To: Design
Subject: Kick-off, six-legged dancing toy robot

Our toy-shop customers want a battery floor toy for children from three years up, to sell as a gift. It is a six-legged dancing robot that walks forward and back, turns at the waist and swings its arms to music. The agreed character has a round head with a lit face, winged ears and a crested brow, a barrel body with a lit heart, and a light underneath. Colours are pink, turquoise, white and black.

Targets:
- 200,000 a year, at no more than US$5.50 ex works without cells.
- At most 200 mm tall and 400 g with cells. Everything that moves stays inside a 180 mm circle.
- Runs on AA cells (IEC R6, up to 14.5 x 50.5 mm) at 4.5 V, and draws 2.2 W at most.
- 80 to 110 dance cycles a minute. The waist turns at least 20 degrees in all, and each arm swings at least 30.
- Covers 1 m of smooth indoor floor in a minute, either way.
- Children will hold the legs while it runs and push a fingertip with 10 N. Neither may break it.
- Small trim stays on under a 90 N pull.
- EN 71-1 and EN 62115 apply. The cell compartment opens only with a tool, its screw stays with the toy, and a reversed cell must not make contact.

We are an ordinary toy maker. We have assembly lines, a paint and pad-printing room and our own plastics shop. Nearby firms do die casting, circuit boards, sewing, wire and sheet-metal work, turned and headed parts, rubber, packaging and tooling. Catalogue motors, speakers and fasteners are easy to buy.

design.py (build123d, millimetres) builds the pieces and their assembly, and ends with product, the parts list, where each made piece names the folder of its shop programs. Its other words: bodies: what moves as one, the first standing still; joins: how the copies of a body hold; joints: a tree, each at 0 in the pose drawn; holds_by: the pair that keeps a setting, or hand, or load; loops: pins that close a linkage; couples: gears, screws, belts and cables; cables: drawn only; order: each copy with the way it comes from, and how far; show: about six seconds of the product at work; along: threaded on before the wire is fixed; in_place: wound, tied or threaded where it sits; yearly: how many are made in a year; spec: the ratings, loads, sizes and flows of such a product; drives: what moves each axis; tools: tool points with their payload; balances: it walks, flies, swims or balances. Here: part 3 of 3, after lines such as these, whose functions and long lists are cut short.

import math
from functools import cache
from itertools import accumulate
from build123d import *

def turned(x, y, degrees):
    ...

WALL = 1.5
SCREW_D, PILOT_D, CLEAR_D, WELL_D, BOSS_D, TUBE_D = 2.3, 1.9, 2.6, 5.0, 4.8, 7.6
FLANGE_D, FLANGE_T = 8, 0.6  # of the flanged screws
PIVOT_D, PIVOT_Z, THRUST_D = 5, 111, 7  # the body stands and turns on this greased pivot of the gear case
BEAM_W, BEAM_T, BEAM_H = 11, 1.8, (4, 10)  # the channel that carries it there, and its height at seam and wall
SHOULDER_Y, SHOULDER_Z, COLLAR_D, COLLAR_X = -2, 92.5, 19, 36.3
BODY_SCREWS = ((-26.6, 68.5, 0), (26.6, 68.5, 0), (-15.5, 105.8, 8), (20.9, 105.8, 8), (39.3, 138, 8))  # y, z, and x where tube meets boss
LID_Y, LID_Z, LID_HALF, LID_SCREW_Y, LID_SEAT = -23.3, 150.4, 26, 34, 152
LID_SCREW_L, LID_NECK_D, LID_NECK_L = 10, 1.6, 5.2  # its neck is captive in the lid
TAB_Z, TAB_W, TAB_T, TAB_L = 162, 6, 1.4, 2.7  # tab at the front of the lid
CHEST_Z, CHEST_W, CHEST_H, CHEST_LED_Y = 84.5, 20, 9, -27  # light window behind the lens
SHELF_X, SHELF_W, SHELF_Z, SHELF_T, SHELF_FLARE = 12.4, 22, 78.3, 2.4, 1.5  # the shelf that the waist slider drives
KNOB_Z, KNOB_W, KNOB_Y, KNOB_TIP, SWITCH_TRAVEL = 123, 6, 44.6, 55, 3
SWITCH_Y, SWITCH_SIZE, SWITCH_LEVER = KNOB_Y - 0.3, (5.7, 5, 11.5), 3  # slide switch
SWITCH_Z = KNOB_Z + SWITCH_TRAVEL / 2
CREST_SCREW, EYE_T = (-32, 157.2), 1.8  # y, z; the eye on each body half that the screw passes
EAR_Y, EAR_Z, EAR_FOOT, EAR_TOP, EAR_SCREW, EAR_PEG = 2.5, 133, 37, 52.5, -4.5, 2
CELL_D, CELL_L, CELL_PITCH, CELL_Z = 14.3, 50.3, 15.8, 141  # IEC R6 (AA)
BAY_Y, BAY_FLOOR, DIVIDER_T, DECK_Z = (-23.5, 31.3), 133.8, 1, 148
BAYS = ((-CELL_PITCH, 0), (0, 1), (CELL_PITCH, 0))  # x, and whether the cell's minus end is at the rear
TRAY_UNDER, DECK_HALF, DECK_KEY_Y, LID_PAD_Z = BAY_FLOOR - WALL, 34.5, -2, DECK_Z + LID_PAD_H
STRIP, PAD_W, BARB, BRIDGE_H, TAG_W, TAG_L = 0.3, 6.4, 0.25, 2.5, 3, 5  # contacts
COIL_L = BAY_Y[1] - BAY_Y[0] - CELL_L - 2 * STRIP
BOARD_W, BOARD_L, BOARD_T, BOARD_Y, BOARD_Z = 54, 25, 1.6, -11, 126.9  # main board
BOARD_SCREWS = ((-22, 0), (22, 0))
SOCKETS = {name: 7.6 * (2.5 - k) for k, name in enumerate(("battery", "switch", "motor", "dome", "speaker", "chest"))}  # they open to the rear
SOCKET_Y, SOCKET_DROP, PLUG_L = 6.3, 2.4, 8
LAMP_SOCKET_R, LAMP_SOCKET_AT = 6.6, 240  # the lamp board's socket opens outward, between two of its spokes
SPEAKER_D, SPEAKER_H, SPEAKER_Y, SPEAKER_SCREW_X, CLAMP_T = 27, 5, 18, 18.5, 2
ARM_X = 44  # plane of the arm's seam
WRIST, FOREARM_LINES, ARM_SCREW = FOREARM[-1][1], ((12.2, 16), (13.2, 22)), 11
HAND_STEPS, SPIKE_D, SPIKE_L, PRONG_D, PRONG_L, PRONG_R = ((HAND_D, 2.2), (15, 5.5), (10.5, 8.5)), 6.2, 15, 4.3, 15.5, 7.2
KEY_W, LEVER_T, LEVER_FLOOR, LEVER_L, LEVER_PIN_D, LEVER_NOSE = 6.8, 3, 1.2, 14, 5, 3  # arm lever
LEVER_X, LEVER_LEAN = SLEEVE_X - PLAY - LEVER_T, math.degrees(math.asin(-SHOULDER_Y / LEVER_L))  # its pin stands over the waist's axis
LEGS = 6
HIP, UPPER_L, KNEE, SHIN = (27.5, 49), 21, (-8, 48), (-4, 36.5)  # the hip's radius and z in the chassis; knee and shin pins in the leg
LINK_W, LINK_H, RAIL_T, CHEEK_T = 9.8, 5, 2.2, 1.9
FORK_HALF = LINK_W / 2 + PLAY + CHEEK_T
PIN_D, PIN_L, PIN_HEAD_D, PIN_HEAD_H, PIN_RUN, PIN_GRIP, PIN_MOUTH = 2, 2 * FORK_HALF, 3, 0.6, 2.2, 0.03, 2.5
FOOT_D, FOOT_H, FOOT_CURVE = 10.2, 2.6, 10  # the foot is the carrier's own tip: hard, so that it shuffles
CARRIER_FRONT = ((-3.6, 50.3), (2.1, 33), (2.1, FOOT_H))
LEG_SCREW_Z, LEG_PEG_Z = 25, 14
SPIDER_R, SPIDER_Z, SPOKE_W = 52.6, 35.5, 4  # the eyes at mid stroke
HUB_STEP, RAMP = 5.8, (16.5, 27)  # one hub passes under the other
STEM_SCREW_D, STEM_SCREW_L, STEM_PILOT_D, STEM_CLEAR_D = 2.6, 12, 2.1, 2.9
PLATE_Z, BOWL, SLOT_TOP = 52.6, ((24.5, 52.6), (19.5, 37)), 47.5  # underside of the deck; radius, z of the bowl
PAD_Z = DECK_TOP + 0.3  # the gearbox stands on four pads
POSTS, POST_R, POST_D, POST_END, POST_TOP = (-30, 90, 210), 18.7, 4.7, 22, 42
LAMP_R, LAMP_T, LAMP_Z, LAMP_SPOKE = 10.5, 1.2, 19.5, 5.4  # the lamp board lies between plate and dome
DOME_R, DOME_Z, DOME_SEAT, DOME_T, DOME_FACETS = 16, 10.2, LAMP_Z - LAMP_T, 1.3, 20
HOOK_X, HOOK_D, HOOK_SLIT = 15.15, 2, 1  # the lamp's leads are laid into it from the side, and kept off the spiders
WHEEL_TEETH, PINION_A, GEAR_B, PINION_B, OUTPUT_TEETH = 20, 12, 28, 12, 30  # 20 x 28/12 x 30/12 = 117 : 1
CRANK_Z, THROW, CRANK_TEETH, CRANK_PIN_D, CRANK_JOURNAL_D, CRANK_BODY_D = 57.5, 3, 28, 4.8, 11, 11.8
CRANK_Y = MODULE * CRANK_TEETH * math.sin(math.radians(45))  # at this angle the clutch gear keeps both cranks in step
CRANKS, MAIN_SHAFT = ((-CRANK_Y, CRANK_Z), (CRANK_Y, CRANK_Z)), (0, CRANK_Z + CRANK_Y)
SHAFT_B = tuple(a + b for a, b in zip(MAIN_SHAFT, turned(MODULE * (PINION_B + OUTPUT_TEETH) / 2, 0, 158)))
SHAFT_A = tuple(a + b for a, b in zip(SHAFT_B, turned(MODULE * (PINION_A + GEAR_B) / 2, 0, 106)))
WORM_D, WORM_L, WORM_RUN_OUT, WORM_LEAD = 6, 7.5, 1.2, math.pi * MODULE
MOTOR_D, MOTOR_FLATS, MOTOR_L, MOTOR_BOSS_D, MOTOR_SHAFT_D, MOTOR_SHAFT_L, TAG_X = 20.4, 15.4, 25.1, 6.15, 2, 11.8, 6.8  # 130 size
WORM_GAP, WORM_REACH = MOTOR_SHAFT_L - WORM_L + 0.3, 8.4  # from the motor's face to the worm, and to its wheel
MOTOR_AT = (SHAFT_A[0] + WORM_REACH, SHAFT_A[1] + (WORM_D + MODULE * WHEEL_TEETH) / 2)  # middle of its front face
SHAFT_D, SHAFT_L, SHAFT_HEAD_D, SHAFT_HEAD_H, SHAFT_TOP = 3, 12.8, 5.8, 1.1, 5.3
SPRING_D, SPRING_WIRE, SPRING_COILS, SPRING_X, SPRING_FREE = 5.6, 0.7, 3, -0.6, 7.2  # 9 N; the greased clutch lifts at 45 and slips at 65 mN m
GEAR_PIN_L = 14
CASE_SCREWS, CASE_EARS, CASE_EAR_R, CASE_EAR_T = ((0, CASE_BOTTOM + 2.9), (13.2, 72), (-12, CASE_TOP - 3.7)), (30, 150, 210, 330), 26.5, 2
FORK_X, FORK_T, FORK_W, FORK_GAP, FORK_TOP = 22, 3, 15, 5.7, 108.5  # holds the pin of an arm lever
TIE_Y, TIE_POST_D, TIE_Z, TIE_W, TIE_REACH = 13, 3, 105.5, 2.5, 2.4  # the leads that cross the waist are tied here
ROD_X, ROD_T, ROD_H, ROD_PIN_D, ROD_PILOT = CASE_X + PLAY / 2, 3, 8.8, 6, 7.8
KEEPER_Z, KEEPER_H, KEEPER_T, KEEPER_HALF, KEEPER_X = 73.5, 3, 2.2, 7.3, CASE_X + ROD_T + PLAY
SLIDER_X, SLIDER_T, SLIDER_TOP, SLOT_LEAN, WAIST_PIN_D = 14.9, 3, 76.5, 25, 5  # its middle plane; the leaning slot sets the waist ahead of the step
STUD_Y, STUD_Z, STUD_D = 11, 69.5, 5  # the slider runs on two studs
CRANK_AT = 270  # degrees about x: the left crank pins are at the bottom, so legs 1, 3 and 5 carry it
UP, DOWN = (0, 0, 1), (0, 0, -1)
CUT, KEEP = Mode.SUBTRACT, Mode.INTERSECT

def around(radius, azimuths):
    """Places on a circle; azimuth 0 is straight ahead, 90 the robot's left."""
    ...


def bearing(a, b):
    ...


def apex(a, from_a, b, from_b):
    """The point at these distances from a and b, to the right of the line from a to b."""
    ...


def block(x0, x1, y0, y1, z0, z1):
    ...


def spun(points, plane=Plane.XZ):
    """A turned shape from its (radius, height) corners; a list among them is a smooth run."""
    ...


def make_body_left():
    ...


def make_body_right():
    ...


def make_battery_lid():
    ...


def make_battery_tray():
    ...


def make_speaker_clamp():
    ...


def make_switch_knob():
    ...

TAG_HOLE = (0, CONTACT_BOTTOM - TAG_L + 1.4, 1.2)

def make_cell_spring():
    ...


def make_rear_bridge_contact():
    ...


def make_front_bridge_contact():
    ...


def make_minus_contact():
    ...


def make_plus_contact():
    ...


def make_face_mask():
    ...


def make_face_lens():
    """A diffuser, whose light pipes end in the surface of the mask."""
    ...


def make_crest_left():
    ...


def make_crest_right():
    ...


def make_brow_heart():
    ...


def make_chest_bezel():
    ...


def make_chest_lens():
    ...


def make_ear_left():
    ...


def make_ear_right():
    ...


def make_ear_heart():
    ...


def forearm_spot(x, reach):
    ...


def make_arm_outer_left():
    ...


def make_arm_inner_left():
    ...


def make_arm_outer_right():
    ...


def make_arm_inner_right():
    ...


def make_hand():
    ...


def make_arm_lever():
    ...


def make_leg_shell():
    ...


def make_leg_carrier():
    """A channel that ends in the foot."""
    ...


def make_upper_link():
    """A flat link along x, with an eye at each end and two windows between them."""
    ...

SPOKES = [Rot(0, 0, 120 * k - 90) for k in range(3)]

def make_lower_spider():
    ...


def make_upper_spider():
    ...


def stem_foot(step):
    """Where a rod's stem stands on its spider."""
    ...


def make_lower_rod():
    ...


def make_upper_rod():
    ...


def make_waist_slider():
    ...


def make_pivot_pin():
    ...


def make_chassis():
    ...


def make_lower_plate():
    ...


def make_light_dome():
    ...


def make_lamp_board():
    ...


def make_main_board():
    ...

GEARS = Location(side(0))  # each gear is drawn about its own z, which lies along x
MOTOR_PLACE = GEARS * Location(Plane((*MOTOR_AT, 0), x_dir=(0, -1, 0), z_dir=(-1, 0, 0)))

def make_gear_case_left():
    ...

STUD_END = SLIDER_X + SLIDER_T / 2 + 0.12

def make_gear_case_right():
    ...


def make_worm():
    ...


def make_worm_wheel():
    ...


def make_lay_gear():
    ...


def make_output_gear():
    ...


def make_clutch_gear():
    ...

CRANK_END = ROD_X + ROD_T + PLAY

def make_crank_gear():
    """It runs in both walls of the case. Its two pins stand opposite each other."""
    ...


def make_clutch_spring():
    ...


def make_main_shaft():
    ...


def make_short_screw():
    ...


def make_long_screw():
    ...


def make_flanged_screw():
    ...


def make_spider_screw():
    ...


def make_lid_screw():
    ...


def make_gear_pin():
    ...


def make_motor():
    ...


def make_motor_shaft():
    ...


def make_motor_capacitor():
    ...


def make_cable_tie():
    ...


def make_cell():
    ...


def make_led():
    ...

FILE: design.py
def make_speaker():
    with BuildPart() as speaker:
        add(spun([(0, 1.2), (4, 1.6), (SPEAKER_D / 2 - 1.5, 0.5), (SPEAKER_D / 2 - 1.5, 0), (SPEAKER_D / 2, 0), (SPEAKER_D / 2, 2.2), (8, 2.8), (8, SPEAKER_H), (0, SPEAKER_H)]))
    return speaker.part

def make_switch():
    w, deep, high = SWITCH_SIZE
    with BuildPart() as switch:
        add([block(-w / 2, w / 2, -deep, 0, -high / 2, high / 2), *(block(-0.5, 0.5, -deep - 3.5, -deep, z - 0.2, z + 0.2) for z in (-3, 0, 3))])
        reach = (SWITCH_LEVER + SWITCH_TRAVEL) / 2 + 0.05
        add([block(-SWITCH_LEVER / 2 - 0.1, SWITCH_LEVER / 2 + 0.1, -1, 0, -reach, reach), block(-2.1, 2.1, -3.1, -0.6, -reach - 1.5, reach + 1.5)], mode=CUT)
    return switch.part


def make_switch_slider():
    half = SWITCH_LEVER / 2
    with BuildPart() as slider:
        add([block(-half, half, -1, 5, -half, half), block(-2.05, 2.05, -3.1, -0.6, -half - 1.5, half + 1.5)])
    return slider.part


def spot(place, x, y, z):
    return list((place * Pos(x, y, z)).position)


def heading(place, x, y, z):
    return list((place * Pos(x, y, z)).position - place.position)


def swung(x, z, degrees):
    """In a leg's plane: a place at (x, z), its +x end raised by so many degrees."""
    return Pos(x, 0, z) * Rot(0, -degrees, 0)


def meshed(angle, teeth, centre, other_teeth, other_centre):
    """How a gear stands when it meshes with one that stands at this angle."""
    line = bearing(centre, other_centre)
    return line + 180 + 180 / other_teeth - (angle - line) * teeth / other_teeth


def driven(at, way):
    """The place of a screw or pin whose head bears at `at`."""
    return Location(Plane(at, z_dir=-Vector(way)))


ORBIT = turned(THROW, 0, CRANK_AT)  # y, z of the lower tripod from mid stroke; the upper one is opposite


def leg_pose(k):
    """The plane of leg k, and in the chassis the places of its upper link and itself."""
    plane, s = Rot(0, 0, 360 * k / LEGS - 90), (-1) ** k
    shin = (SPIDER_R - s * ORBIT[0] * math.cos(2 * math.pi * k / LEGS), SPIDER_Z + s * ORBIT[1])
    knee = apex(shin, math.dist(SHIN, KNEE), HIP, UPPER_L)
    leg = swung(*knee, bearing(knee, shin) - bearing(KNEE, SHIN)) * Pos(-KNEE[0], 0, -KNEE[1])
    return plane, plane * swung(*HIP, bearing(HIP, knee)), plane * leg


POSES = [leg_pose(k) for k in range(LEGS)]
BASE = Pos(0, 0, FOOT_CURVE - min(spot(leg, 0, 0, FOOT_CURVE)[2] for *_, leg in POSES))
PLANES, UPPERS, LEG_PLACES = ([BASE * pose[i] for pose in POSES] for i in range(3))
TRIPODS = {1: BASE * Pos(0, *ORBIT), -1: BASE * Rot(0, 0, 180) * Pos(0, ORBIT[0], -ORBIT[1])}  # by the side of their rods
HUBS = {1: -HUB_STEP, -1: HUB_STEP}
SLID = -ORBIT[0] - ORBIT[1] * math.tan(math.radians(SLOT_LEAN))
SLIDER = BASE * Pos(-SLIDER_X, SLID, 0)
TWIST = -math.degrees(math.atan(SLID / SLIDER_X))
BODY = BASE * Rot(0, 0, TWIST)
RAISED = {s: math.degrees(math.asin((turned(s * FORK_X, 0, -TWIST)[1] - SHOULDER_Y) / LEVER_L)) - LEVER_LEAN for s in (1, -1)}
ARMS = {s: BODY * Pos(s * ARM_X, SHOULDER_Y, SHOULDER_Z) * Rot(-RAISED[s], 0, 0) for s in (1, -1)}
LEVERS = {s: ARMS[s] * Pos(s * (LEVER_X - ARM_X), 0, 0) * Rot(-LEVER_LEAN, 0, 0) * Rot(0, 0, 90 - 90 * s) for s in (1, -1)}
HANDS = {s: ARMS[s] * Location(Plane(forearm_spot(0, WRIST), x_dir=(1, 0, 0), z_dir=(0, -1, 0))) for s in (1, -1)}

OUTPUT_AT = meshed(CRANK_AT, CRANK_TEETH, CRANKS[0], CRANK_TEETH, MAIN_SHAFT)
LAY_AT = meshed(OUTPUT_AT, OUTPUT_TEETH, MAIN_SHAFT, PINION_B, SHAFT_B)
WHEEL_AT = meshed(LAY_AT, GEAR_B, SHAFT_B, PINION_A, SHAFT_A)
WORM_AT = 360 * (WORM_GAP - WORM_REACH) / WORM_LEAD - (WHEEL_AT - 90) * WHEEL_TEETH
MOTOR = BASE * MOTOR_PLACE
BOARD = BODY * Pos(0, BOARD_Y, BOARD_Z) * Rot(0, 180, 0)
LAMP = BASE * Pos(0, 0, LAMP_Z) * Rot(0, 180, 0)
OUTWARD, INWARD, TO_REAR, TO_FRONT = (1, 0, 0), (-1, 0, 0), (0, 1, 0), (0, -1, 0)


def on_shaft(at, x=0.0, degrees=0.0):
    return BASE * GEARS * Pos(*at, x) * Rot(0, 0, degrees)


def on_bay_wall(x, end):
    """A contact's place on the front (0) or back (1) wall of the battery bay."""
    s = 2 * end - 1
    return BODY * Location(Plane((x, BAY_Y[end], CELL_Z), x_dir=(s, 0, 0), z_dir=(0, -s, 0)))


def in_bay(x, minus_end, off):
    """A place on a cell's axis, so far from the contact at its minus end."""
    s = 1 - 2 * minus_end
    return BODY * Location(Plane((x, BAY_Y[minus_end] + s * (STRIP + off), CELL_Z), z_dir=(0, s, 0)))


# each screw: its place, by what it holds
SHORT_SCREWS = {
    "case": [BASE * driven((WALL, *at), INWARD) for at in CASE_SCREWS],
    "deck": [BASE * driven((*xy, PAD_Z + CASE_EAR_T), DOWN) for xy in around(CASE_EAR_R, CASE_EARS)],
    "leg": [leg * driven((CARRIER_FRONT[-1][0] - WALL, 0, LEG_SCREW_Z), OUTWARD) for leg in LEG_PLACES],
    "arm": [ARMS[s] * driven(forearm_spot(-s * WALL, ARM_SCREW), (s, 0, 0)) for s in (1, -1)],
    "ear": [BODY * driven((s * (EAR_FOOT - WALL), EAR_Y, EAR_Z + EAR_SCREW), (s, 0, 0)) for s in (1, -1)],
    "board": [BODY * driven((x, BOARD_Y + y, BOARD_Z - BOARD_T), UP) for x, y in BOARD_SCREWS],
    "speaker": [BODY * driven((s * SPEAKER_SCREW_X, SPEAKER_Y, TRAY_UNDER - SPEAKER_H - CLAMP_T), UP) for s in (1, -1)]}
LONG_SCREWS = {
    "plate": [BASE * driven((*xy, DOME_SEAT - DOME_T), UP) for xy in around(POST_R, POSTS)],
    "body": [BODY * driven((x - WALL, y, z), OUTWARD) for y, z, x in BODY_SCREWS],
    "crest": [BODY * driven((-EYE_T - WALL, *CREST_SCREW), OUTWARD)]}
FLANGED_SCREWS = {
    "crank": [TRIPODS[s] * driven((CRANK_END, s * y, z), INWARD) for y, z in CRANKS for s in (1, -1)],
    "slider": [BASE * driven((-STUD_END, y, STUD_Z), OUTWARD) for y in (-STUD_Y, STUD_Y)],
    "lever": [LEVERS[s] * driven((-LEVER_FLOOR - 0.1, 0, 0), OUTWARD) for s in (1, -1)]}
PINS = {
    "hip": [plane * driven((HIP[0], FORK_HALF, HIP[1]), TO_FRONT) for plane in PLANES],
    "leg": [leg * driven((x, FORK_HALF, z), TO_FRONT) for leg in LEG_PLACES for x, z in (KNEE, SHIN)]}

if __name__ == "__main__":
    leg_shell, carrier, upper_link, pivot_pin, cell_spring = make_leg_shell(), make_leg_carrier(), make_upper_link(), make_pivot_pin(), make_cell_spring()
    hand, lever, ear_heart, cell, crank_gear, gear_pin = make_hand(), make_arm_lever(), make_ear_heart(), make_cell(), make_crank_gear(), make_gear_pin()
    short_screw, long_screw, flanged_screw, spider_screw = make_short_screw(), make_long_screw(), make_flanged_screw(), make_spider_screw()
    assembly = Compound(children=[
        BASE * make_chassis(),  # Chassis-1
        BASE * make_lower_plate(),  # Lower plate-1
        BASE * make_light_dome(),  # Light dome-1
        LAMP * make_lamp_board(),  # Lamp board-1
        BASE * make_gear_case_left(),  # Gear case left-1
        BASE * make_gear_case_right(),  # Gear case right-1
        BASE * Pos(0, TIE_Y, TIE_Z) * Rot(0, 0, 180) * make_cable_tie(),  # Cable tie-1
        MOTOR * make_motor(),  # Motor-1
        MOTOR * make_motor_shaft(),  # Motor shaft-1
        MOTOR * Pos(0, 0, -MOTOR_L - 3.05) * make_motor_capacitor(),  # Motor capacitor-1
        MOTOR * Pos(0, 0, WORM_GAP) * Rot(0, 0, WORM_AT) * make_worm(),  # Worm-1
        *[on_shaft(at, -GEAR_PIN_L / 2) * gear_pin for at in (SHAFT_A, SHAFT_B)],  # Gear pin
        on_shaft(SHAFT_A, 0, WHEEL_AT) * make_worm_wheel(),  # Worm wheel-1
        on_shaft(SHAFT_B, 0, LAY_AT) * make_lay_gear(),  # Lay gear-1
        on_shaft(MAIN_SHAFT, 0, OUTPUT_AT) * make_output_gear(),  # Output gear-1
        on_shaft(MAIN_SHAFT, 0, OUTPUT_AT) * make_clutch_gear(),  # Clutch gear-1
        on_shaft(MAIN_SHAFT, SPRING_X) * make_clutch_spring(),  # Clutch spring-1
        on_shaft(MAIN_SHAFT, SHAFT_TOP) * make_main_shaft(),  # Main shaft-1
        *[on_shaft(at, 0, CRANK_AT) * crank_gear for at in CRANKS],  # Crank gear
        TRIPODS[1] * make_lower_rod(),  # Lower rod-1
        TRIPODS[-1] * make_upper_rod(),  # Upper rod-1
        TRIPODS[1] * Pos(0, 0, SPIDER_Z) * make_lower_spider(),  # Lower spider-1
        TRIPODS[-1] * Pos(0, 0, SPIDER_Z) * make_upper_spider(),  # Upper spider-1
        SLIDER * make_waist_slider(),  # Waist slider-1
        *[place * upper_link for place in UPPERS],  # Upper link
        *[place * carrier for place in LEG_PLACES],  # Leg carrier
        *[place * leg_shell for place in LEG_PLACES],  # Leg shell
        *[place * pivot_pin for places in PINS.values() for place in places],  # Pivot pin
        BODY * make_body_left(),  # Body left-1
        BODY * make_body_right(),  # Body right-1
        BODY * make_battery_tray(),  # Battery tray-1
        BODY * make_battery_lid(),  # Battery lid-1
        on_bay_wall(-CELL_PITCH, 0) * make_minus_contact(),  # Minus contact-1
        on_bay_wall(CELL_PITCH, 0) * make_front_bridge_contact(),  # Front bridge contact-1
        on_bay_wall(-CELL_PITCH, 1) * make_rear_bridge_contact(),  # Rear bridge contact-1
        on_bay_wall(CELL_PITCH, 1) * make_plus_contact(),  # Plus contact-1
        *[in_bay(*bay, 0) * cell_spring for bay in BAYS],  # Cell spring
        *[in_bay(*bay, COIL_L) * cell for bay in BAYS],  # Cell
        BOARD * make_main_board(),  # Main board-1
        BODY * Pos(0, SPEAKER_Y, TRAY_UNDER - SPEAKER_H) * make_speaker(),  # Speaker-1
        BODY * Pos(0, SPEAKER_Y, TRAY_UNDER - SPEAKER_H) * make_speaker_clamp(),  # Speaker clamp-1
        BODY * Pos(0, SWITCH_Y, SWITCH_Z) * make_switch(),  # Switch-1
        BODY * Pos(0, SWITCH_Y, KNOB_Z) * make_switch_slider(),  # Switch slider-1
        BODY * Pos(0, KNOB_Y, KNOB_Z) * make_switch_knob(),  # Switch knob-1
        BODY * make_face_mask(),  # Face mask-1
        BODY * make_face_lens(),  # Face lens-1
        BODY * make_crest_left(),  # Crest left-1
        BODY * make_crest_right(),  # Crest right-1
        BODY * make_brow_heart(),  # Brow heart-1
        BODY * make_chest_bezel(),  # Chest bezel-1
        BODY * make_chest_lens(),  # Chest lens-1
        BODY * Pos(0, CHEST_LED_Y, CHEST_Z) * Rot(90, 0, 0) * make_led(),  # Chest LED-1
        BODY * make_ear_left(),  # Ear left-1
        BODY * make_ear_right(),  # Ear right-1
        *[BODY * Pos(s * EAR_TOP, EAR_Y, EAR_Z) * Rot(0, 0, 90 - 90 * s) * ear_heart for s in (1, -1)],  # Ear heart
        ARMS[1] * make_arm_outer_left(),  # Arm outer left-1
        ARMS[1] * make_arm_inner_left(),  # Arm inner left-1
        ARMS[-1] * make_arm_outer_right(),  # Arm outer right-1
        ARMS[-1] * make_arm_inner_right(),  # Arm inner right-1
        *[place * hand for place in HANDS.values()],  # Hand
        *[place * lever for place in LEVERS.values()],  # Arm lever
        *[place * short_screw for places in SHORT_SCREWS.values() for place in places],  # Short screw
        *[place * long_screw for places in LONG_SCREWS.values() for place in places],  # Long screw
        *[place * flanged_screw for places in FLANGED_SCREWS.values() for place in places],  # Flanged screw
        *[TRIPODS[s] * Pos(0, 0, -LINK_H) * driven(stem_foot(HUBS[s]), UP) * spider_screw for s in (1, -1)],  # Spider screw
        BODY * driven((0, LID_SCREW_Y, LID_SEAT), DOWN) * make_lid_screw(),  # Lid screw-1
    ])


# ================================================================ the product
def named(piece, groups):
    """The names of the copies in each group, numbered as in the assembly."""
    ends = list(accumulate(len(places) for places in groups.values()))
    return {key: [f"{piece}-{end - len(places) + k + 1}" for k in range(len(places))] for (key, places), end in zip(groups.items(), ends)}


SHORT, LONG, FLANGED, PIN = named("Short screw", SHORT_SCREWS), named("Long screw", LONG_SCREWS), named("Flanged screw", FLANGED_SCREWS), named("Pivot pin", PINS)
SIDES, TIERS, EACH_LEG = ((1, "left", 1), (-1, "right", 2)), ((1, "Lower", 1), (-1, "Upper", 2)), range(1, LEGS + 1)
ENDS = (("front", 1), ("rear", 2))
PINK, TURQUOISE, WHITE, BLACK, NATURAL = "#f78cc6 plastic", "#62d6d6 plastic", "#f2f2f5 plastic", "#17171a plastic", "#ece9df plastic"
MADE = (
    ("ABS", PINK, "Body left", "Body right", "Battery tray", "Battery lid", "Switch knob", "Ear heart", "Leg shell", "Speaker clamp"),
    ("ABS", TURQUOISE, "Crest left", "Crest right", "Chest bezel", "Ear left", "Ear right", "Arm outer left", "Arm inner left", "Arm outer right", "Arm inner right"),
    ("ABS", WHITE, "Brow heart", "Hand"),
    ("acetal (POM)", BLACK, "Upper link", "Lower spider", "Upper spider", "Lower rod", "Upper rod", "Gear case left", "Gear case right"),
    ("ABS", BLACK, "Chassis", "Lower plate", "Leg carrier", "Face mask"),
    ("acetal (POM)", NATURAL, "Worm", "Lay gear", "Clutch gear", "Arm lever"),
    ("PA6", NATURAL, "Worm wheel", "Output gear", "Crank gear", "Waist slider"),
    ("PS", "clear", "Light dome"), ("PS", "#8e2a96 plastic", "Chest lens"), ("PS", "#b0506a plastic", "Face lens"),
    ("cold-heading steel C10C", "nickel", "Pivot pin", "Main shaft"), ("spring steel", "steel", "Clutch spring"), ("spring steel", "nickel", "Cell spring"),
    ("steel DC01", "nickel", "Minus contact", "Plus contact", "Front bridge contact", "Rear bridge contact"),
    ("FR4", "green", "Main board"), ("FR4", "black", "Lamp board"))
SPRUNG = {"Minus contact-1": "Cell spring-1", "Rear bridge contact-1": "Cell spring-2", "Front bridge contact-1": "Cell spring-3"}
MOTOR_NAME, SWITCH_NAME = "brushed DC motor, 130 size, 4.5 V 1.5 W, 13000 rpm, knurled shaft", "miniature slide switch, 3 pins, 3 mm travel, 6 V 1 A"


def put(copies, place=None, way=None, travel=30):
    """A step of the order: these copies come from that way, as the place sees it."""
    return {"put": [copies] if isinstance(copies, str) else list(copies), **({"from": heading(place, *way), "travel": travel} if way else {})}


def group(name, *steps):
    return {"group": name, "steps": list(steps)}


def hinge(name, on, moves, place, at, axis, **more):
    return {"name": name, "type": "hinge", "on": on, "moves": moves, "at": spot(place, *at), "axis": heading(place, *axis), **more}


def tripod_steps(tier, first, **more):
    """A spider gets its three legs on the bench and goes in from below; then its hips are pinned."""
    legs, steps = range(first, LEGS + 1, 2), [put(f"{tier} spider-1")]
    for n in legs:
        leg, plane, (knee, shin) = LEG_PLACES[n - 1], PLANES[n - 1], PIN["leg"][2 * n - 2:2 * n]
        steps += [put(f"Leg carrier-{n}", plane, OUTWARD, 15), put(shin, leg, TO_REAR, 16), put(f"Upper link-{n}", leg, UP, 10), put(knee, leg, TO_REAR, 16),
                  put(f"Leg shell-{n}", leg, OUTWARD), put(SHORT["leg"][n - 1], leg, INWARD, 14)]
    hips = [put(PIN["hip"][n - 1], PLANES[n - 1], TO_REAR, 50) | more for n in legs]
    return [group(f"{tier.lower()} tripod", *steps), put(f"@{tier.lower()} tripod", BASE, DOWN, 65), *hips]


def leg_copies(n):
    return [f"Leg carrier-{n}", f"Leg shell-{n}", SHORT["leg"][n - 1], *PIN["leg"][2 * n - 2:2 * n]]


# Until it is screwed to its rod, the upper spider hangs low on its links, and its legs leave the press a straight way to the other three hips.
HANGING = {copy: [0, 0, -10] for copy in ("Upper spider-1", *(copy for n in EACH_LEG[1::2] for copy in (f"Upper link-{n}", *leg_copies(n))))}


def half_steps(s, hand, n):
    arm, out, inward = ARMS[s], (s, 0, 0), (-s, 0, 0)
    return [group(f"{hand} arm", put(f"Arm outer {hand}-1"), put(f"Hand-{n}", arm, inward), put(f"Arm inner {hand}-1", arm, inward), put(SHORT["arm"][n - 1], arm, inward, 20)),
            group(f"{hand} half", put(f"Body {hand}-1"), put(f"@{hand} arm", BODY, out), put(f"Arm lever-{n}", BODY, inward, 35), put(FLANGED["lever"][n - 1], BODY, inward, 35),
                  put(f"Ear {hand}-1", BODY, out, 15), put(SHORT["ear"][n - 1], BODY, inward, 45), put(f"Ear heart-{n}", BODY, out, 8))]


def wire(colour, *runs):
    """A 28 AWG lead through runs of (body, place, points)."""
    points = [(body, Vector(spot(place, *p))) for body, place, spots in runs for p in spots]
    chords = [(b - a) / (b - a).length ** 2 for (_, a), (_, b) in zip(points, points[1:])]
    ways = [(a + b).normalized() for a, b in zip(chords[:1] + chords, chords + chords[-1:])]
    return {"d": 0.9, "finish": f"{colour} plastic", "through": [[body, list(p), list(way)] for (body, p), way in zip(points, ways)]}


def plug(name, pole):
    """The first points of a lead, rearward from its plug on the main board; pole 1 is the pin toward -x: the plus of cells, lamps and speaker."""
    return [(-pole - SOCKETS[name], BOARD_Y + SOCKET_Y + back, BOARD_Z - BOARD_T - SOCKET_DROP) for back in (0, PLUG_L - 1, PLUG_L)]


def lamp_plug(pole):
    """The last points of a lead, into its plug under the lamp board; pole 1 is the socket's first pin, its plus."""
    return [(*turned(LAMP_SOCKET_R + out, 0.5 * pole, 180 - LAMP_SOCKET_AT), z) for out, z in ((6.6, 21.3), (7.1, 19.2), (6, 17.3), (4, 16.7), (-2, 16.7))]


def leads():
    """The harness. Each pair is soldered on the bench and ends in a keyed plug; those that cross the waist hang slack behind the pivot."""
    tag_z, pin_y, (motor_y, motor_z) = CELL_Z + TAG_HOLE[1], SWITCH_Y - SWITCH_SIZE[1] - 3, MOTOR_AT
    torso, chassis = (lambda *points: ("torso", BODY, points)), (lambda *points: ("chassis", BASE, points))
    yield wire("red", torso(*plug("battery", 1), (-19, 9, 121.3), (-13, 17, 119.3), (0, 26, 119), (12, 34.5, 122), (15.6, 35, 127.5), (CELL_PITCH, BAY_Y[1], tag_z)))
    yield wire("black", torso(*plug("battery", -1), (-18, 6.9, 126.5), (-17.7, 3.3, 130.2), (-16.5, -10, 130.3), (-CELL_PITCH, BAY_Y[0] + STRIP, tag_z)))
    for pole in (1, -1):
        x, e = -pole - SOCKETS["speaker"], 0.6 * pole
        yield wire("red", torso(*plug("switch", pole), (-11.4 - pole, 14, 122.6), (-10.4 - pole, 27, 122.6 + e), (-7, 34.6 + e, SWITCH_Z + 0.3 + 2 * e), (-0.5, pin_y, SWITCH_Z + 1.5 + 1.5 * pole)))
        yield wire("yellow", torso(*plug("speaker", pole), (x, 6.2, 125.8), (x - 0.6, 6.6 - e, 128.4), (x - 2, 8.3 - e, 130.5), (x - 4, 10.8 - e, TRAY_UNDER - SPEAKER_H + 2.7)))
        tied = lambda dx: [(TIE_REACH + dx, TIE_Y + 0.5 * pole, TIE_Z + up) for up in (TIE_W, TIE_W / 2, 0)]
        yield wire(("blue", "white")[pole > 0], torso(*plug("motor", pole), (-3 - pole, 10.5, 122), (-0.5 - e, 16 + e, 118), (2.6, 15 + e, 112.3)),
                   chassis(*tied(0.7), (4.2, 13.4 + e, 103), (6.4, 14.3 + e, 101.9), (8.6, 15.6 + e, 100.9), (10.4, 18 + e, 98.5), (10.4 + e, 21.8, 94.5 + 2 * pole), (6, 25.5, motor_z + 1 + 4.8 * pole), (1, motor_y + MOTOR_L + 3, motor_z + TAG_X * pole)))
        yield wire(("black", "red")[pole > 0], torso(*plug("chest", pole), (18.4 - pole, 7.6 - e, 122.3), (15.2, 11 - e, 120.4), (11.6 + e, 7.6 - e, 118.7), (11.3 + e, 0, 118.6), (11.8 + e, -8, 117.6),
                                                 (12.6 + e, -16, 112), (12 + e, -22, 105), (9.5 + e, -24, 96), (5 + e, -24, 89.5), (1.25 * pole, CHEST_LED_Y + 3.8, CHEST_Z)))
        yield wire(("green", "orange")[pole > 0], torso(*plug("dome", pole), (4.4 - pole, 9, 121.6), (4.2 - e, 12.6 + e, 117), (2.2, 12.6 + e, 112.3)),
                   chassis(*tied(-0.3), (3.3, 12.8 + e, 102.9), (5.8, 12.2 + e, 101.8), (8.6, 11.5 + e, 100.9), (11, 10.5 + e, 97.8), (12.6, 7 + e, 88),
                           *((HOOK_X, 0.5 * pole, z) for z in (KEEPER_Z + 3, KEEPER_Z - 2, BOWL[1][1] + 4, BOWL[1][1] - 1)),
                           (14.6, 0.5 * pole - 1, 30), (12.6 + e, -4.5, 25.5), (8.6 + e, -8.4, 22.9), *lamp_plug(pole)))


RATIO, WALKING_RPM = WHEEL_TEETH * GEAR_B / PINION_A * OUTPUT_TEETH / PINION_B, 11000
product = {
    "name": "Six-legged dancing toy robot",
    "yearly": 200000,
    "pieces": {
        **{name: {"folder": name.lower().replace(" ", "_"), "material": material, "finish": finish} for material, finish, *names in MADE for name in names},
        "Motor": {"bought": MOTOR_NAME, "finish": "zinc steel", "material": "steel", "grams": 23},
        "Motor shaft": {"bought": MOTOR_NAME, "finish": "steel", "material": "steel", "grams": 1},
        "Motor capacitor": {"bought": "ceramic disc capacitor 100 nF 50 V", "finish": "#c87a30 plastic", "material": "ceramic", "grams": 0.1},
        "Switch": {"bought": SWITCH_NAME, "finish": "nickel", "material": "steel", "grams": 0.6},
        "Switch slider": {"bought": SWITCH_NAME, "finish": BLACK, "material": "PA6", "grams": 0.1},
        "Speaker": {"bought": "speaker 27 mm, 8 ohm 0.25 W", "finish": "zinc steel", "material": "steel", "grams": 5},
        "Cable tie": {"bought": f"cable tie {TIE_W} x 60", "finish": NATURAL, "material": "PA6", "grams": 0.1},
        "Chest LED": {"bought": "LED 3"},
        "Cell": {"bought": "CELL AA", "grams": 23},  # alkaline
        "Gear pin": {"bought": f"ISO2338 {PIN_D}x{GEAR_PIN_L}"},
        "Short screw": {"bought": f"TAPPING {SCREW_D}x7"},
        "Long screw": {"bought": f"TAPPING {SCREW_D}x10"},
        "Spider screw": {"bought": f"TAPPING {STEM_SCREW_D}x{STEM_SCREW_L}"},
        "Lid screw": {"bought": f"captive pan-head tapping screw {SCREW_D} x {LID_SCREW_L}, neck {LID_NECK_D}", "finish": "zinc steel", "material": "steel", "grams": 0.3,
                      "threads": [{"male": True, "d": SCREW_D, "pitch": -1, "from": [0, 0, -LID_NECK_L], "to": [0, 0, -LID_SCREW_L]}]},
        "Flanged screw": {"bought": f"flanged pan-head tapping screw {SCREW_D} x 6, flange {FLANGE_D}", "finish": "zinc steel", "material": "steel", "grams": 0.45,
                          "threads": [{"male": True, "d": SCREW_D, "pitch": -1, "from": [0, 0, 0], "to": [0, 0, -6]}]}},
    "bodies": {
        "chassis": ["Chassis-1"],
        "rotor": ["Motor shaft-1", "Worm-1"], "worm wheel": ["Worm wheel-1"], "lay gear": ["Lay gear-1"],
        "main shaft": ["Main shaft-1", "Clutch gear-1", "Output gear-1", "Clutch spring-1"],  # the output gear slips on overload
        **{f"{end} crank": [f"Crank gear-{n}", *FLANGED["crank"][2 * n - 2:2 * n]] for end, n in ENDS},
        **{f"{tier.lower()} tripod": [f"{tier} rod-1", f"{tier} spider-1", f"Spider screw-{n}"] for _, tier, n in TIERS},
        "slider": ["Waist slider-1"],
        **{f"upper link {n}": [f"Upper link-{n}"] for n in EACH_LEG},
        **{f"leg {n}": leg_copies(n) for n in EACH_LEG},
        "torso": [*(f"{name}-1" for name in ("Body left", "Body right", "Battery tray", "Battery lid", "Minus contact", "Plus contact", "Front bridge contact", "Rear bridge contact",
                                             "Main board", "Speaker", "Speaker clamp", "Switch", "Face mask", "Face lens", "Crest left", "Crest right", "Brow heart",
                                             "Chest bezel", "Chest lens", "Chest LED", "Ear left", "Ear right", "Ear heart", "Cell", "Lid screw")),
                  "Ear heart-2", "Cell-2", "Cell-3", *SHORT["ear"], *SHORT["board"], *SHORT["speaker"], *SPRUNG.values(), *LONG["body"], *LONG["crest"]],
        **{f"{hand} arm": [f"Arm outer {hand}-1", f"Arm inner {hand}-1", f"Hand-{n}", f"Arm lever-{n}", SHORT["arm"][n - 1], FLANGED["lever"][n - 1]] for _, hand, n in SIDES},
        "knob": ["Switch knob-1", "Switch slider-1"]},
    "joins": [
        ["Worm-1", "Motor shaft-1", "press"], ["Clutch gear-1", "Main shaft-1", "press"],  # these two and the pivot pins grip by knurls, which are drawn plain
        ["Cable tie-1", "Gear case left-1", "tie"], ["Motor capacitor-1", "Motor-1", "solder"],
        *([pin, "Chassis-1", "press"] for pin in PIN["hip"]),
        *([pin, f"Leg carrier-{k // 2 + 1}", "press"] for k, pin in enumerate(PIN["leg"])),
        *([spring, plate, "crimp"] for plate, spring in SPRUNG.items()),
        *([f"{name} contact-1", "Battery tray-1", "press"] for name in ("Minus", "Plus", "Front bridge", "Rear bridge")),
        # Small trim is glued by its pegs, so that a child cannot pull it off. Brow heart and bezel span a seam, and are prised off before it is opened.
        ["Brow heart-1", "Crest left-1", "glue"], ["Chest bezel-1", "Body left-1", "glue"], *([f"Ear heart-{n}", f"Ear {hand}-1", "glue"] for _, hand, n in SIDES)],
    # Only the shafts and rods turn all round. The cranks' dead centres end the other strokes, so these list no range:
    # hips 18 degrees in all, knees 28 (45 on the front and rear legs), slider 6.6 mm, waist 25 degrees, shoulders 39
    # Stops take a child's force off the drive: waist and shoulders meet theirs 1 to 2 degrees past the stroke, and a leg that is forced up 10 degrees past it.
    "joints": [
        *(hinge(name, "chassis", name, BASE, (0, *at), OUTWARD) for name, at in (
            ("main shaft", MAIN_SHAFT), ("lay gear", SHAFT_B), ("worm wheel", SHAFT_A), ("front crank", CRANKS[0]), ("rear crank", CRANKS[1]))),
        hinge("motor", "chassis", "rotor", MOTOR, (0, 0, 0), UP),
        *(hinge(f"{tier.lower()} tripod", "front crank", f"{tier.lower()} tripod", TRIPODS[s], (ROD_X + ROD_T / 2, -s * CRANK_Y, CRANK_Z), OUTWARD) for s, tier, _ in TIERS),
        *(joint for n, plane, leg in zip(EACH_LEG, PLANES, LEG_PLACES) for joint in (
            hinge(f"hip {n}", "chassis", f"upper link {n}", plane, (HIP[0], 0, HIP[1]), TO_FRONT),
            hinge(f"knee {n}", f"upper link {n}", f"leg {n}", leg, (KNEE[0], 0, KNEE[1]), TO_FRONT))),
        {"name": "slider", "type": "slide", "on": "chassis", "moves": "slider", "at": spot(SLIDER, 0, 0, STUD_Z), "axis": TO_REAR},
        hinge("waist", "chassis", "torso", BASE, (0, 0, PIVOT_Z + BEAM_T / 2), UP),
        *(hinge(f"{hand} shoulder", "torso", f"{hand} arm", BODY, (s * COLLAR_X, SHOULDER_Y, SHOULDER_Z), INWARD) for s, hand, _ in SIDES),
        {"name": "switch", "type": "slide", "on": "torso", "moves": "knob", "at": spot(BODY, 0, SWITCH_Y, KNOB_Z), "axis": heading(BODY, *UP),
         "range": [0, SWITCH_TRAVEL], "holds_by": ["Switch slider-1", "Switch-1"]}],
    "couples": [
        {"follows": "lay gear", "drive": "main shaft", "ratio": -OUTPUT_TEETH / PINION_B, "between": ["Lay gear-1", "Output gear-1"]},
        {"follows": "worm wheel", "drive": "lay gear", "ratio": -GEAR_B / PINION_A, "between": ["Worm wheel-1", "Lay gear-1"]},
        {"follows": "motor", "drive": "worm wheel", "ratio": -WHEEL_TEETH, "between": ["Worm-1", "Worm wheel-1"]},
        *({"follows": f"{end} crank", "drive": "main shaft", "ratio": -1, "between": [f"Crank gear-{n}", "Clutch gear-1"]} for end, n in ENDS),
        # Each arm is worked by its lever's pin in a fork, which follows this ratio within a degree
        *({"follows": f"{hand} shoulder", "drive": "waist", "ratio": -s * FORK_X / LEVER_L, "between": [f"Arm lever-{n}", f"Gear case {hand}-1"]} for s, hand, n in SIDES)],
    "loops": [
        *({"between": [f"{tier.lower()} tripod", "rear crank"], "at": spot(TRIPODS[s], ROD_X + ROD_T / 2, s * CRANK_Y, CRANK_Z), "axis": OUTWARD} for s, tier, _ in TIERS),
        *({"type": "slot", "between": [f"leg {n}", f"{tier.lower()} tripod"], "at": spot(TRIPODS[s] * way, SPIDER_R, 0, SPIDER_Z), "axis": UP, "along": heading(TRIPODS[s] * way, *TO_FRONT)}
          for s, tier, _ in TIERS for way, n in zip(SPOKES, (1, 3, 5) if s > 0 else (4, 6, 2))),
        {"type": "slot", "between": ["slider", "upper tripod"], "at": spot(TRIPODS[-1], SLIDER_X, 0, CRANK_Z), "axis": OUTWARD, "along": [0, *turned(0, 1, SLOT_LEAN)]},
        {"type": "slot", "between": ["torso", "slider"], "at": spot(SLIDER, 0, 0, SHELF_Z), "axis": UP, "along": heading(BODY, *OUTWARD)}],
    # Gears, clutch, cranks, rods, slider, waist, forks and all leg pins get plastic-safe silicone grease (friction 0.1).
    # The motor has 3.3 ohm and 2.9 mN m/A. At the main shaft its 1 mN m gives 41 mN m through 117 : 1 at 35 % (worm 43 %, two spur stages 90 % each).
    # Walking asks 25 to 31 mN m at the worst of a turn, and 15 to 20 on average (floor friction 0.3 to 0.5).
    # The peak is where the clutch slips; the motor would stall at 105 mN m, or 75 on half-used cells.
    # No brake or encoder; the worm holds the pose.
    "drives": [{"joint": "main shaft", "by": ["Motor-1", "Motor shaft-1"], "rated": 0.041, "peak": 0.065, "speed": round(WALKING_RPM * 6 / RATIO)}],
    "tools": [{"on": f"Hand-{n}", "at": spot(HANDS[s], 0, 0, SPIKE_L), "payload_kg": 0} for s, _, n in SIDES],  # the hands cannot grip
    # One rail: three AA cells, 4.5 V, 0.4 A running, through the slide switch (the only stop) and a resettable fuse that holds 0.5 A and opens at 1 A.
    # If the gears jam ahead of the clutch, the toy draws 1.1 A and the fuse opens.
    # Plus and minus tags > battery socket; switch socket > switch. H-bridge (4 A, each gate held off by a resistor) > motor socket > motor.
    # Voice chip > speaker socket > speaker; its transistor > chest and dome sockets > chest LED and lamp board. The face LED is on the main board.
    "cables": list(leads()),

    "balances": True,  # it walks on two tripods in turn, about 25 mm a turn, its feet sliding; it also stands without power
    "order": [
        group("motor", put(["Motor-1", "Motor shaft-1"]), put("Worm-1", MOTOR, UP, 10), put("Motor capacitor-1", MOTOR, DOWN, 5)),
        group("clutch", put("Main shaft-1"), *(put(name, BASE, INWARD, 15) for name in ("Clutch spring-1", "Output gear-1", "Clutch gear-1"))),
        *(group(f"{hand} case", put(f"Gear case {hand}-1"), put(f"{tier} rod-1", BASE, DOWN, 12)) for (_, hand, _), (_, tier, _) in zip(SIDES, TIERS)),
        group("gearbox", put("@right case"),
              *(put(name, BASE, OUTWARD, 35) for name in (["Gear pin-1", "Gear pin-2"], ["Crank gear-1", "Crank gear-2"], "@clutch", "Worm wheel-1", "Lay gear-1", "@motor", "@left case",
                                                          SHORT["case"], FLANGED["crank"][::2])),
              *(put(name, BASE, INWARD, 25) for name in (FLANGED["crank"][1::2], "Waist slider-1", FLANGED["slider"]))),
        *(step for each in SIDES for step in half_steps(*each)),
        *(group(spring.lower(), put(plate), put(spring, BODY, TO_FRONT if minus_end else TO_REAR, 5)) for (plate, spring), (_, minus_end) in zip(SPRUNG.items(), BAYS)),
        group("tray", put("Battery tray-1"), *(put(name, BODY, UP, 22) for name in ("Plus contact-1", *(f"@{spring.lower()}" for spring in SPRUNG.values()))),
              *(put(name, BODY, DOWN, 15) for name in ("Speaker-1", "Speaker clamp-1", SHORT["speaker"], "Main board-1", SHORT["board"]))),
        group("switch", put(["Switch-1", "Switch slider-1"]), put("Switch knob-1", BODY, TO_REAR, 8)),
        group("face", put("Face mask-1"), put("Face lens-1", BODY, TO_REAR, 8)),
        put("Chassis-1"), put("@gearbox", BASE, UP, 40), put(SHORT["deck"], BASE, UP, 60), {"put": ["Cable tie-1"], "in_place": "tied"},
        put("@left half", BODY, OUTWARD, 80),
        *(put(name, BODY, INWARD, 80) for name in ("@tray", "@switch", "@face", "Chest LED-1", "@right half", LONG["body"])),
        put("Crest left-1", BODY, OUTWARD, 45), put("Crest right-1", BODY, INWARD, 45), put(LONG["crest"], BODY, INWARD, 45),
        *(put(name, BODY, TO_FRONT, 15) for name in ("Brow heart-1", "Chest lens-1", "Chest bezel-1")),
        *tripod_steps("Upper", 2), *tripod_steps("Lower", 1, aside=HANGING), put(["Spider screw-1", "Spider screw-2"], BASE, DOWN, 40),
        *(put(name, BASE, DOWN, 40) for name in ("Lower plate-1", "Lamp board-1", "Light dome-1", LONG["plate"])),
        put(["Cell-1", "Cell-2", "Cell-3"], BODY, UP, 40),
        {"put": ["Battery lid-1"], "path": [heading(BODY, 0, TAB_L + 0.3, 0), heading(BODY, 0, 0, 30)]}, put("Lid screw-1", BODY, UP, 25)],
    "show": [{"move": {"switch": SWITCH_TRAVEL}, "seconds": 0.5}, {"light": True, "seconds": 0.5},
             *({"move": {"main shaft": turns * 360}, "seconds": 2.6, "steady": True} for turns in (-4, 0))],
    "spec": {"size": [None, 135, 175], "grams": 315, "volts": 4.5, "watts": 2.2},
}
